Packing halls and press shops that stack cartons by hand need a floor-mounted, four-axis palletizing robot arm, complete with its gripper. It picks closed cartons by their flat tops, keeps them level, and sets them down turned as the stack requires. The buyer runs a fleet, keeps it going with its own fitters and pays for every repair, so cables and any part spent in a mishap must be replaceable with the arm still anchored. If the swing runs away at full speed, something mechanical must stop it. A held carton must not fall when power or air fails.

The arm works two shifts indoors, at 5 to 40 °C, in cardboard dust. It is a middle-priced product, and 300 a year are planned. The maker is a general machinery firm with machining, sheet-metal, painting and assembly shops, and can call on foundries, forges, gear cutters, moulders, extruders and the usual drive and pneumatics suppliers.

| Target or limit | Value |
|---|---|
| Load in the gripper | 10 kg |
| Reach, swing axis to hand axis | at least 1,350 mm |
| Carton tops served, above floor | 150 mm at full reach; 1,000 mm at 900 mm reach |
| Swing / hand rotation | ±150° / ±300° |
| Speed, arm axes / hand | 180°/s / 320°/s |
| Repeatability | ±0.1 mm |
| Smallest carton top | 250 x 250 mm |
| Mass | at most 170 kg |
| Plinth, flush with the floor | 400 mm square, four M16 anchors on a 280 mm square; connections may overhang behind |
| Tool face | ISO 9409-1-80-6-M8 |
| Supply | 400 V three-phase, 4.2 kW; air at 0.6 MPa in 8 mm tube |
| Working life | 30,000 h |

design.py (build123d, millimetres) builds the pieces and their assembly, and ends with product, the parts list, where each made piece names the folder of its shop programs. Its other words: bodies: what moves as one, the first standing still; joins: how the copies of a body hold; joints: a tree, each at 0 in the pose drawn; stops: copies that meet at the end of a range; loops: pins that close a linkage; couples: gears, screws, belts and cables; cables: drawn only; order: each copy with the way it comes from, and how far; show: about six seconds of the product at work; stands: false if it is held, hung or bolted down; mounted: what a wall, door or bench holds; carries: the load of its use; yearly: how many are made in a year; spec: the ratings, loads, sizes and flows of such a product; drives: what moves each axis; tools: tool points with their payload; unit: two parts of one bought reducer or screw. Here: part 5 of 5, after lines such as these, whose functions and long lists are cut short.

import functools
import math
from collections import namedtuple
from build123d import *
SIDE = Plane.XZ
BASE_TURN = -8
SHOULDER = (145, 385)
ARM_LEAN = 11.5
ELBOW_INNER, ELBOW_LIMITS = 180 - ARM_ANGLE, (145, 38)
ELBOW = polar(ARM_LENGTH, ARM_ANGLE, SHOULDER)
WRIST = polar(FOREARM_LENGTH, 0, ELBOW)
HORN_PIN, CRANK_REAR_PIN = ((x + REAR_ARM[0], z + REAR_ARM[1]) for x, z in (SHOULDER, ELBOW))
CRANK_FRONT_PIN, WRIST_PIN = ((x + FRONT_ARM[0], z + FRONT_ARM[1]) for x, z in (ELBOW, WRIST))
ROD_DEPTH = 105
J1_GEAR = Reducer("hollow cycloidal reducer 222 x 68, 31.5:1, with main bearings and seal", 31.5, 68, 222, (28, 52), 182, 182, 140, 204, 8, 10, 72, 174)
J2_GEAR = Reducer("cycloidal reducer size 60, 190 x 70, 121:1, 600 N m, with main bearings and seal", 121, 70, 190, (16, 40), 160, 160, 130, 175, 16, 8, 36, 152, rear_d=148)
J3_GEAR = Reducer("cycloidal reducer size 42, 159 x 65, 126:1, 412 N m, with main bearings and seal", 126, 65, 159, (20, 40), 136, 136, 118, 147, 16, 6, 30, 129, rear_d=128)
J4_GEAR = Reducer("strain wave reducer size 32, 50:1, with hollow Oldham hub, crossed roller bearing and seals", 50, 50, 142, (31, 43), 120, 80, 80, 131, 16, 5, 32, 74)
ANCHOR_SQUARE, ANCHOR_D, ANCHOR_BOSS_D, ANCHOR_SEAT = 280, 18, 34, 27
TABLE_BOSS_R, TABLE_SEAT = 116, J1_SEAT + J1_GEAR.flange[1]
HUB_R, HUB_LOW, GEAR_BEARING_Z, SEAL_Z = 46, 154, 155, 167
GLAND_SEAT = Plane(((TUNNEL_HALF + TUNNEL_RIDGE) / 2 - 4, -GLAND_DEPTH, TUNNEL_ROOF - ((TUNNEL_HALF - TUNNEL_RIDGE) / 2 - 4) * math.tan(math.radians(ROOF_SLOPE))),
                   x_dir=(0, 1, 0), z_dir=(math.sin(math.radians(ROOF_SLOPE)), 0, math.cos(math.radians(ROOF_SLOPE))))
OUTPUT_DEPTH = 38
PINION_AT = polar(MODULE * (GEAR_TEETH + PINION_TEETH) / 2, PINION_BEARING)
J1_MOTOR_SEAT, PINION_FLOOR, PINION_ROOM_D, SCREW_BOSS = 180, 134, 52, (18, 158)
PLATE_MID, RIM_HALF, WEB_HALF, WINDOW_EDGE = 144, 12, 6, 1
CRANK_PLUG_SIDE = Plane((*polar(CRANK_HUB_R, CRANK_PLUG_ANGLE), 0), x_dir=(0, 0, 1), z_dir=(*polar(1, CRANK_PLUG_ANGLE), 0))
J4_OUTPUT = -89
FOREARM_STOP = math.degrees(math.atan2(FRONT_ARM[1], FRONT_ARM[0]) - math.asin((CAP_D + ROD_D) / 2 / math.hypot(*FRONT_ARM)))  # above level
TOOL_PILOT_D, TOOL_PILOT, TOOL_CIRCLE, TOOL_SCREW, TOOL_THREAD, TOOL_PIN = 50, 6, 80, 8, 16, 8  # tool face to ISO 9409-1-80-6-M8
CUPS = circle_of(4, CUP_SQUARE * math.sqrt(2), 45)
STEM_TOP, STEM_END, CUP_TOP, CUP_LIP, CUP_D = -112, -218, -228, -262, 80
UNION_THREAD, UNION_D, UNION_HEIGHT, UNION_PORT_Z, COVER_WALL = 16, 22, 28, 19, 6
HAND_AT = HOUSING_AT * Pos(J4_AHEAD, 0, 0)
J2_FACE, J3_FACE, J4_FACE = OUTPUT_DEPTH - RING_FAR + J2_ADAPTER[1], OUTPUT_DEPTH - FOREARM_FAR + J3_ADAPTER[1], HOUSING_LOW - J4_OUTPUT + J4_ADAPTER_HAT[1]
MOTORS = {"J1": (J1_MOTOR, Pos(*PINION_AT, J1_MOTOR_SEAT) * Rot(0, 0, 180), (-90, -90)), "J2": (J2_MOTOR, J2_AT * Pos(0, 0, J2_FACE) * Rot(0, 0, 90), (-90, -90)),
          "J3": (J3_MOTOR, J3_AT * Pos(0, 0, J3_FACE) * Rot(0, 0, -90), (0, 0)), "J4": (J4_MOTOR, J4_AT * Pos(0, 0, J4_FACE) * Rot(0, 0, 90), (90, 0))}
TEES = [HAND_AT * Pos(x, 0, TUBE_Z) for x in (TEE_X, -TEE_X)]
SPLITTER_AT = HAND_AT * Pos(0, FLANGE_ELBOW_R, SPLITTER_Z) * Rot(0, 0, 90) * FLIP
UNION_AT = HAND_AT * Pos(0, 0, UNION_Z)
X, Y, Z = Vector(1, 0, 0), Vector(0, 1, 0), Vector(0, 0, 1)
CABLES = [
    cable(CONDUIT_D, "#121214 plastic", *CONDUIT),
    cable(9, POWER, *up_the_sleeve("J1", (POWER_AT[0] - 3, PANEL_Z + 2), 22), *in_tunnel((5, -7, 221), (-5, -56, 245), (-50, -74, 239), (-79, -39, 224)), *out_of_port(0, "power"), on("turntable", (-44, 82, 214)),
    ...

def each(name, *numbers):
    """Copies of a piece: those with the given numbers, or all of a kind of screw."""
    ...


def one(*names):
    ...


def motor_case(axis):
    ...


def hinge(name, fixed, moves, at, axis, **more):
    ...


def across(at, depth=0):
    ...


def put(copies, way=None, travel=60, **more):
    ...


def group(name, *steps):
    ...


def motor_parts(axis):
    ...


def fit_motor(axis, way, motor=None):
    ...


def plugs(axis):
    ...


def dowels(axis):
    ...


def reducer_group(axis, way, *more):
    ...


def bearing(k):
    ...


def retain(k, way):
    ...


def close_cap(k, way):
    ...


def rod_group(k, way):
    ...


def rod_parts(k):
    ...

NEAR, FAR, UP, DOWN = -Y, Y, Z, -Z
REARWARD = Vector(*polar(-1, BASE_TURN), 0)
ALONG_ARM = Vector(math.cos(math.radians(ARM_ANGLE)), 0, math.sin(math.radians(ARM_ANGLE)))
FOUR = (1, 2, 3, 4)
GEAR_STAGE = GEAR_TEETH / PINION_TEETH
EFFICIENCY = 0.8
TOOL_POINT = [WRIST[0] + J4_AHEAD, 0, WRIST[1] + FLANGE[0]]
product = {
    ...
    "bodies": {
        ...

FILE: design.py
        "turntable": [*one("Turntable", "J1 reducer case", "J1 O-ring", "Gear bearing outer ring", "Sleeve seal", "Stop finger", "Side lid", "Vent", "Vent nut", "Cable entry", "Rear box", "Rear lid", "Ejector", "Silencer", "Silencer nut", "Encoder board",
                           "Horn", "J2 reducer case", "J2 adapter", "Conduit gland", "Rod pin", "Fine rod end ball", "End washer", "End screw"), *each("Fill plug", *FOUR),
                      *(copy for name in ("J1 case screw", "Finger screw", "Side lid screw", "Rear box screw", "Rear lid screw", "Ejector screw", "Board screw", "Horn screw", "J2 case screw", "J2 adapter screw") for copy in each(name)),
                      *motor_case("J1"), *motor_case("J2"), *each("Grommet", 1, 2), *each("Standoff", *FOUR), *each("Clinch nut", *FOUR, 5), *one("Horn dowel", "Diamond pin"), *each("J2 O-ring", 1, 2), *each("Pin screw", 1, 2, 3)],
        "lower arm": [*one("Lower arm", "J2 reducer output", "J2 dowel", "Grease plug", "J3 reducer output", "J3 dowel", "Crank journal", "Inner spacer"), *each("Hub screw"), *each("Journal screw"), "Port O-ring-2", "Fill plug-8",
                      *(copy for name in ("Output O-ring", "Hub plate", "Elbow screw", "Clip pillar", "Conduit clip", "Pillar screw", "Pivot bearing inner ring") for copy in each(name, 1, 2)), "End washer-4", "End screw-4"],
        "forearm": [*one("Forearm", "J3 reducer case", "J3 adapter", "Conduit bracket", "Conduit fitting", "Conduit nut", "Wrist shaft", "Beam grommet", "Port plug", "Exit grommet"), *each("J3 case screw"), *each("J3 adapter screw"),
                    *each("Bracket screw"), *motor_case("J3"), *each("Fill plug", 5, 6), *each("J3 O-ring", 1, 2), *each("Hole plug", 1, 2), *each("Pivot bearing inner ring", 3, 4), *each("Inner spacer", 2, 3),
                    *each("End washer", 5, 6), *each("End screw", 5, 6)],
        "crank": [*one("Bell crank", "Outer spacer", "Shim", "Pivot cap", "Coarse rod end ball"), "Fine rod end ball-2", *each("Cap screw", 1, 2, 3), *each("Pivot bearing outer ring", 1, 2), *each("Pin screw", *range(4, 10)),
                  *each("Fill plug", 10, 11), *(copy for name in ("Rod pin", "End washer", "End screw") for copy in each(name, 2, 3))],
        "wrist": [*one("Wrist housing", "Wrist pin", "Pin bush", "J4 adapter", "J4 reducer case", "J4 O-ring", "Rotary union body", "Wrist clamp", "Clamp screw", "Stop cap"), *each("J4 case screw"), *motor_case("J4"), "Pivot cap-2",
                  *each("Cap screw", 4, 5, 6), *each("Stop cap screw"), *each("Pivot bearing outer ring", 3, 4), *each("Shim", 2, 3), "Coarse rod end ball-2", "Fill plug-9"],
        "flange": [*one("J4 reducer output", "J4 dowel", "Tool flange", "Vacuum pipe", "Rotary union spindle", "Union O-ring", "Flange elbow", "Vacuum splitter", "Tool dowel", "Gripper spacer", "Gripper plate"), "Output O-ring-3", "Fill plug-7",
                   *each("Flange screw"), *each("Gripper screw"), *each("Stem nut", *range(1, 9)), *each("Tee fitting", 1, 2),
                   *(copy for name in ("Cup stem", "Cup fitting", "Suction cup", "Elbow fitting", "Branch tube") for copy in each(name, *FOUR))],
        "rear rod": rod_parts(1),
        "upper rod": rod_parts(2),
        "centre gear": [*one("Centre gear", "J1 reducer sun", "Gear bearing inner ring"), *each("Gear screw")],
        "J1 rotor": [*one("J1 motor rotor", "Pinion"), "End washer-7", "End screw-7"],
        **{f"{axis} rotor": one(f"{axis} motor rotor", f"{axis} reducer input", f"{axis} input screw") for axis in ("J2", "J3")},
        "J4 rotor": one("J4 motor rotor", "J4 reducer input", "J4 input screw", "Pipe seal"),
    },
    # Screws in turning parts and pivots, and the pillars, are set in threadlocker, the plugs and the fittings in thread sealant, and the pipe in an anaerobic adhesive that seals and locks it
    "joins": [
        ["Cable sleeve-1", "Base-1", "press"], ["Sleeve seal-1", "Turntable-1", "press"], ["Gear bearing inner ring-1", "Centre gear-1", "press"], ["Tool dowel-1", "Tool flange-1", "press"],
        ["Vacuum pipe-1", "Tool flange-1", "glue"], ["Pipe seal-1", "J4 motor rotor-1", "press"], *(["Union O-ring-1", copy, "press"] for copy in one("Vacuum pipe", "Rotary union spindle")),
        *([copy, "Turntable-1", "press"] for copy in (*one("Horn dowel", "Diamond pin"), *each("Grommet", 1, 2), "Cable entry-1")), *([copy, "Rear box-1", "press"] for copy in (*each("Standoff", *FOUR), *each("Clinch nut", 1, 2))),
        *([copy, "Rear lid-1", "press"] for copy in each("Clinch nut", 3, 4, 5)),
        *([copy, "Forearm-1", "press"] for copy in (*each("Hole plug", 1, 2), *one("Beam grommet", "Port plug", "Exit grommet"))),
        *([copy, f"{axis} reducer {'carrier' if axis == 'J1' else 'output'}-1", "press"] for axis in ("J1", "J2", "J3") for copy in dowels(axis)), ["J4 dowel-1", "Tool flange-1", "press"],
        # the plugs latch in their sockets, and collets hold the tubes in their fittings
        *([f"{plug} plug-{axis[1]}", f"{axis} motor {part}-1", "press"] for axis in MOTORS for plug, part in (("Motor", "stator"), ("Encoder", "encoder"))),
        ["Vacuum splitter-1", "Flange elbow-1", "press"],
        *([f"Branch tube-{k}", other, "press"] for k in FOUR for other in (f"Elbow fitting-{k}", f"Tee fitting-{1 if k in (1, 4) else 2}")),
    ],

    "joints": [
        hinge("J1", "base", "turntable", (0, 0, TABLE_SEAT), Z, range=[BASE_TURN - 170, BASE_TURN + 170]),
        # J2 and J3 need not move in turn: the controller's safety-rated limits keep the hand off the floor, and the forearm from 40 degrees above level to 90 below
        # the wrist pivot turns by that same angle, and the stop cap ends it 1 degree past the upper limit, whatever J2 and J3 stand at
        hinge("J2", "turntable", "lower arm", across(SHOULDER, OUTPUT_DEPTH), Y, range=[ARM_LEAN - 46, ARM_LEAN + 104]),
        hinge("J3", "lower arm", "forearm", across(ELBOW, OUTPUT_DEPTH), Y, range=[ELBOW_INNER - limit for limit in ELBOW_LIMITS], after={"J2": 35}),
        hinge("wrist pivot", "forearm", "wrist", across(WRIST), Y, range=[-90, round(FOREARM_STOP, 1)]),
        hinge("J4", "wrist", "flange", TOOL_POINT, Z, range=[-360, 360]),
        hinge("crank pivot", "lower arm", "crank", across(ELBOW, PLATE_MID), Y),
        # the rod ends, here and in the loops, are ball joints that can also roll a few degrees
        hinge("rear rod pivot", "turntable", "rear rod", across(HORN_PIN, ROD_DEPTH), Y),
        hinge("upper rod pivot", "crank", "upper rod", across(CRANK_FRONT_PIN, ROD_DEPTH), Y),
        hinge("centre gear", "turntable", "centre gear", (0, 0, GEAR_BEARING_Z), Z),
        hinge("J1 rotor", "turntable", "J1 rotor", (*PINION_AT, J1_MOTOR_SEAT), Z),
        hinge("J2 rotor", "turntable", "J2 rotor", across(SHOULDER, OUTPUT_DEPTH - J2_FACE), Y),
        hinge("J3 rotor", "forearm", "J3 rotor", across(ELBOW, OUTPUT_DEPTH - J3_FACE), Y),
        hinge("J4 rotor", "wrist", "J4 rotor", (*TOOL_POINT[:2], WRIST[1] + J4_OUTPUT + J4_FACE), Z),
    ],
    "stops": [{"joint": "wrist pivot", "at": round(FOREARM_STOP, 1), "between": ["Tie rod-2", "Stop cap-1"]}],
    "loops": [{"between": ["rear rod", "crank"], "at": across(CRANK_REAR_PIN, ROD_DEPTH), "axis": [0, 1, 0]},
              {"between": ["upper rod", "wrist"], "at": across(WRIST_PIN, ROD_DEPTH), "axis": [0, 1, 0]}],
    "couples": [
        {"follows": "centre gear", "drive": "J1", "ratio": J1_GEAR.ratio, "between": one("J1 reducer sun", "J1 reducer carrier"), "unit": True},
        {"follows": "J1 rotor", "drive": "centre gear", "ratio": -GEAR_STAGE, "between": one("Pinion", "Centre gear")},
        *({"follows": f"{axis} rotor", "drive": axis, "ratio": way * gear.ratio, "between": one(f"{axis} reducer input", f"{axis} reducer output"), "unit": True}
          for axis, gear, way in (("J2", J2_GEAR, 1), ("J3", J3_GEAR, -1), ("J4", J4_GEAR, -1))),
    ],
    # rated: the motor's torque through the gearing, or the reducer's rating if that is less; peak: three times that, or what the reducer bears
    "drives": [{"joint": axis, "by": one(f"{axis} motor stator", f"{axis} motor rotor"), "rated": min(math.floor(MOTORS[axis][0].torque * ratio * EFFICIENCY), rating), "peak": peak, "speed": speed, "brake": True}
               for axis, ratio, rating, peak, speed in (("J1", J1_GEAR.ratio * GEAR_STAGE, 490, 920, 220), ("J2", J2_GEAR.ratio, 600, 1500, 220), ("J3", J3_GEAR.ratio, 412, 720, 220), ("J4", J4_GEAR.ratio, 76, 140, 375))],
    "tools": [{"on": "Tool flange-1", "at": TOOL_POINT, "payload_kg": 10}],
    "cables": CABLES,
    "order": [
        group("J1 reducer", put(one("J1 reducer case", "J1 reducer carrier", "J1 reducer sun")), put("J1 O-ring-1", in_place="opened"), put(one("Carrier O-ring", "Port O-ring"), DOWN, 10), put(dowels("J1"), DOWN, 20),
              put("Centre gear-1", UP), put(each("Gear screw"), UP), put(one("Gear bearing inner ring", "Gear bearing outer ring"), UP)),
        group("column", put("Turntable-1"), put("Sleeve seal-1", DOWN, 80), put("@J1 reducer", DOWN, 70), put(each("J1 case screw"), DOWN), put(each("Fill plug", 1, 2), UP)),
        put("Base-1"), put("Harness clip-1", UP, 115), put(each("Clip screw"), UP, 120), put("Base lid-1", UP), put(each("Base lid screw"), UP),
        put("@column", UP, 90), put(each("J1 carrier screw"), DOWN, 70), put("Stop finger-1", UP, 130), put(each("Finger screw"), UP), put("Cable sleeve-1", DOWN, 190), put("Elbow fitting-5", DOWN),
        put("Earth lug-2", DOWN), put("Earth washer-2", DOWN), put("Earth screw-2", DOWN), put("Bottom cover-1", DOWN), put(each("Cover screw"), DOWN),
        group("J1 motor", put(motor_parts("J1")), put("Pinion-1", DOWN), *retain(7, DOWN)),
        put("J1 motor O-ring-1", UP, 20), put("@J1 motor", UP), put(each("J1 motor screw"), UP), put(each("Grommet", 1, 2), FAR, 15),
        reducer_group("J2", NEAR, put(dowels("J2"), NEAR, 20)), put("@J2 reducer", NEAR, 90), put(each("J2 case screw"), NEAR),
        group("J2 adapter", put("J2 adapter-1"), put("J2 O-ring-2", in_place="opened"), put(each("Fill plug", 3, 4), FAR)), put("@J2 adapter", FAR, 30), put(each("J2 adapter screw"), FAR),
        *fit_motor("J2", FAR), put("J2 input screw-1", NEAR, 70), put(plugs("J1"), -X, 12), put(plugs("J2"), DOWN, 12),
        put("Lower arm-1", NEAR), put(each("Hub plate", 1, 2), NEAR), put(each("Hub screw"), NEAR, 70), put(["Grease plug-1", "Fill plug-8"], NEAR),
        group("horn", put("Horn-1"), put("Rod pin-1", FAR), put(each("Pin screw", 1, 2, 3), NEAR)),
        put(one("Horn dowel", "Diamond pin"), UP), put("Conduit gland-1", GLAND_SEAT.z_dir, 20), put("@horn", UP, 25), put(each("Horn screw"), UP),
        reducer_group("J3", NEAR, put(dowels("J3"), NEAR, 20), put("Port O-ring-2", NEAR, 10)), group("J3 adapter", put("J3 adapter-1"), put("J3 O-ring-2", in_place="opened"), put(each("Fill plug", 5, 6), FAR)),
        group("bracket", put("Conduit bracket-1"), put("Conduit fitting-1", -X), put("Conduit nut-1", X, 20)),
        group("forearm", put("Forearm-1"), put("@J3 reducer", NEAR, 90), put(each("J3 case screw"), NEAR), put("@J3 adapter", FAR, 30), put(each("J3 adapter screw"), FAR), *fit_motor("J3", FAR),
              put("J3 input screw-1", NEAR, 80), put(plugs("J3"), UP, 12), put("@bracket", FAR), put(each("Bracket screw"), FAR), put(each("Hole plug", 1, 2), NEAR),
              put(one("Beam grommet", "Port plug"), FAR, 15), put("Exit grommet-1", UP, 15)),
        put("@forearm", FAR), put(each("Elbow screw"), NEAR, 70), put("Crank journal-1", NEAR), put(each("Journal screw"), NEAR, 80),
        reducer_group("J4", DOWN), group("J4 motor", put(motor_parts("J4")), put("Pipe seal-1", DOWN, 10)),
        group("J4 drive", put("J4 adapter-1"), put("@J4 reducer", DOWN, 70), *fit_motor("J4", UP, "@J4 motor"), put("J4 input screw-1", -X, 40), put("Fill plug-9", -X, 20)),
        group("union", put(one("Rotary union body", "Rotary union spindle")), put("Union O-ring-1", in_place="opened")),
        group("flange", put("Tool flange-1"), put(dowels("J4"), UP, 20), put("Vacuum pipe-1", UP, 20), put("Fill plug-7", -X), put("Tool dowel-1", DOWN)),
        group("wrist", put("Wrist housing-1"), put("@J4 drive", DOWN, 240), put(each("J4 case screw"), DOWN), put(plugs("J4"), path=[[0, 12, 0], [0, 0, 120]]), put("Wrist clamp-1", -X), put("Clamp screw-1", FAR),
              put("@flange", DOWN, 260), put(each("Flange screw"), DOWN), put("@union", UP, 25), put("Flange elbow-1", FAR, 20), put("Vacuum splitter-1", UP, 15)),
        put("@wrist", X, 100), put("Wrist shaft-1", NEAR, 160),
        *(step for k, way in ((2, NEAR), (3, FAR)) for step in (put(f"Inner spacer-{k}", way), put(bearing(k + 1), way), *retain(k + 3, way))),
        *close_cap(2, FAR), put("Shim-3", NEAR, 20), put("Stop cap-1", NEAR, 20), put(each("Stop cap screw"), NEAR, 50),
        group("crank", put("Bell crank-1"), put(each("Rod pin", 2, 3), FAR), put(each("Pin screw", *range(4, 10)), NEAR), put(bearing(1), NEAR), put(each("Fill plug", 10, 11), SIDE.from_local_coords(CRANK_PLUG_SIDE.z_dir), 20)),
        put("@crank", NEAR), put("Inner spacer-1", NEAR), put("Outer spacer-1", NEAR), put(bearing(2), NEAR), *retain(4, NEAR), *close_cap(1, NEAR),
        # the upper rod goes on the crank's pin, and is then swung down to the wrist
        rod_group(2, X), put("@rod 2", FAR, 35, turn={"at": across(CRANK_FRONT_PIN, ROD_DEPTH), "axis": [0, 1, 0], "angle": -10}), *retain(3, FAR), put("Pin bush-1", UP), put("Wrist pin-1", NEAR, 80),
        rod_group(1, ALONG_ARM), put("@rod 1", FAR, 35), *retain(1, FAR), *retain(2, FAR),
        put(each("Clip pillar", 1, 2), NEAR, 20), put(each("Conduit clip", 1, 2), NEAR, 20), put(each("Pillar screw"), NEAR),
        group("rear box", put("Rear box-1"), put(each("Standoff", *FOUR), DOWN), put(each("Clinch nut", 1, 2), DOWN), put("Silencer-1", FAR), put("Silencer nut-1", NEAR, 20),
              put("Ejector-1", UP, 90), put(each("Ejector screw"), UP, 90)),
        put("Cable entry-1", -X, 25), put("@rear box", -X), put(each("Rear box screw"), UP, 90), put("Encoder board-1", UP, 90), put(each("Board screw"), UP, 90),
        group("rear lid", put("Rear lid-1"), put(each("Clinch nut", 3, 4, 5), X, 10)), put("@rear lid", UP, 30), put(each("Rear lid screw"), -X),
        group("side lid", put("Side lid-1"), put("Vent-1", NEAR), put("Vent nut-1", FAR)), put("@side lid", NEAR), put(each("Side lid screw"), NEAR),
        group("panel", put("Connector panel-1"), put("Power connector-1", REARWARD), put(each("Connector screw"), REARWARD), put(one("Signal socket", "Air inlet", "Grease outlet"), REARWARD),
              put("Earth lug-1", -REARWARD), put("Earth washer-1", -REARWARD), put("Earth screw-1", -REARWARD)),
        put("@panel", REARWARD), put(each("Panel screw"), REARWARD),
        group("gripper", put("Gripper plate-1"), put(each("Cup stem", *FOUR), UP, 90), put(each("Stem nut", *FOUR), UP), put(each("Stem nut", 5, 6, 7, 8), DOWN, 70), put(each("Elbow fitting", *FOUR), UP),
              *(put([f"Cup fitting-{k}", f"Suction cup-{k}"], DOWN) for k in FOUR), put("Gripper spacer-1", UP)),
        put("@gripper", DOWN), put(each("Gripper screw"), DOWN, 110),
        # the branch tubes are bent and pushed into their fittings
        *(step for tee, tubes in ((1, (1, 4)), (2, (2, 3))) for step in (put(each("Branch tube", *tubes), in_place="threaded"), put(f"Tee fitting-{tee}", UP, 20))),
    ],
    "show": [{"move": {"J2": 45, "J3": -15}, "seconds": 1.2}, {"move": {"J2": 10, "J3": -15}, "seconds": 0.9},
             {"move": {"J1": -110, "J4": 90, "J2": 25, "J3": 15}, "seconds": 1.4}, {"move": {"J2": 50, "J3": -5}, "seconds": 0.9},
             {"move": {"J2": 5, "J3": -20, "J1": -20}, "seconds": 1.0}, {"move": {"J1": 65, "J4": -90, "J2": 20, "J3": 20}, "seconds": 1.2}, {"move": {"J1": 0, "J2": 0, "J3": 0, "J4": 0}, "seconds": 1.0}],
    "stands": False,
    "mounted": ["Base-1"],
    "carries": [{"on": ["Gripper plate-1"], "newtons": 100}],
    "spec": {"grams": 152000, "volts": 400, "watts": 4200, "mates": [["Base-1", f"holes {ANCHOR_SQUARE}"], ["Tool flange-1", f"PCD {TOOL_CIRCLE}"]],
             "flows": [{"of": "air", "bar": 0.7, "bore": 4, "in": list(start.position), "out": list(end.position)}
                       for start, end in (*((HAND_AT * Pos(x, y, CUP_TOP - 6), TEES[x < 0] * Pos(0, 0, 18)) for x, y in CUPS), (SPLITTER_AT * Pos(0, 18, 0), UNION_AT * Pos(0, 24, UNION_PORT_Z)))]},
}
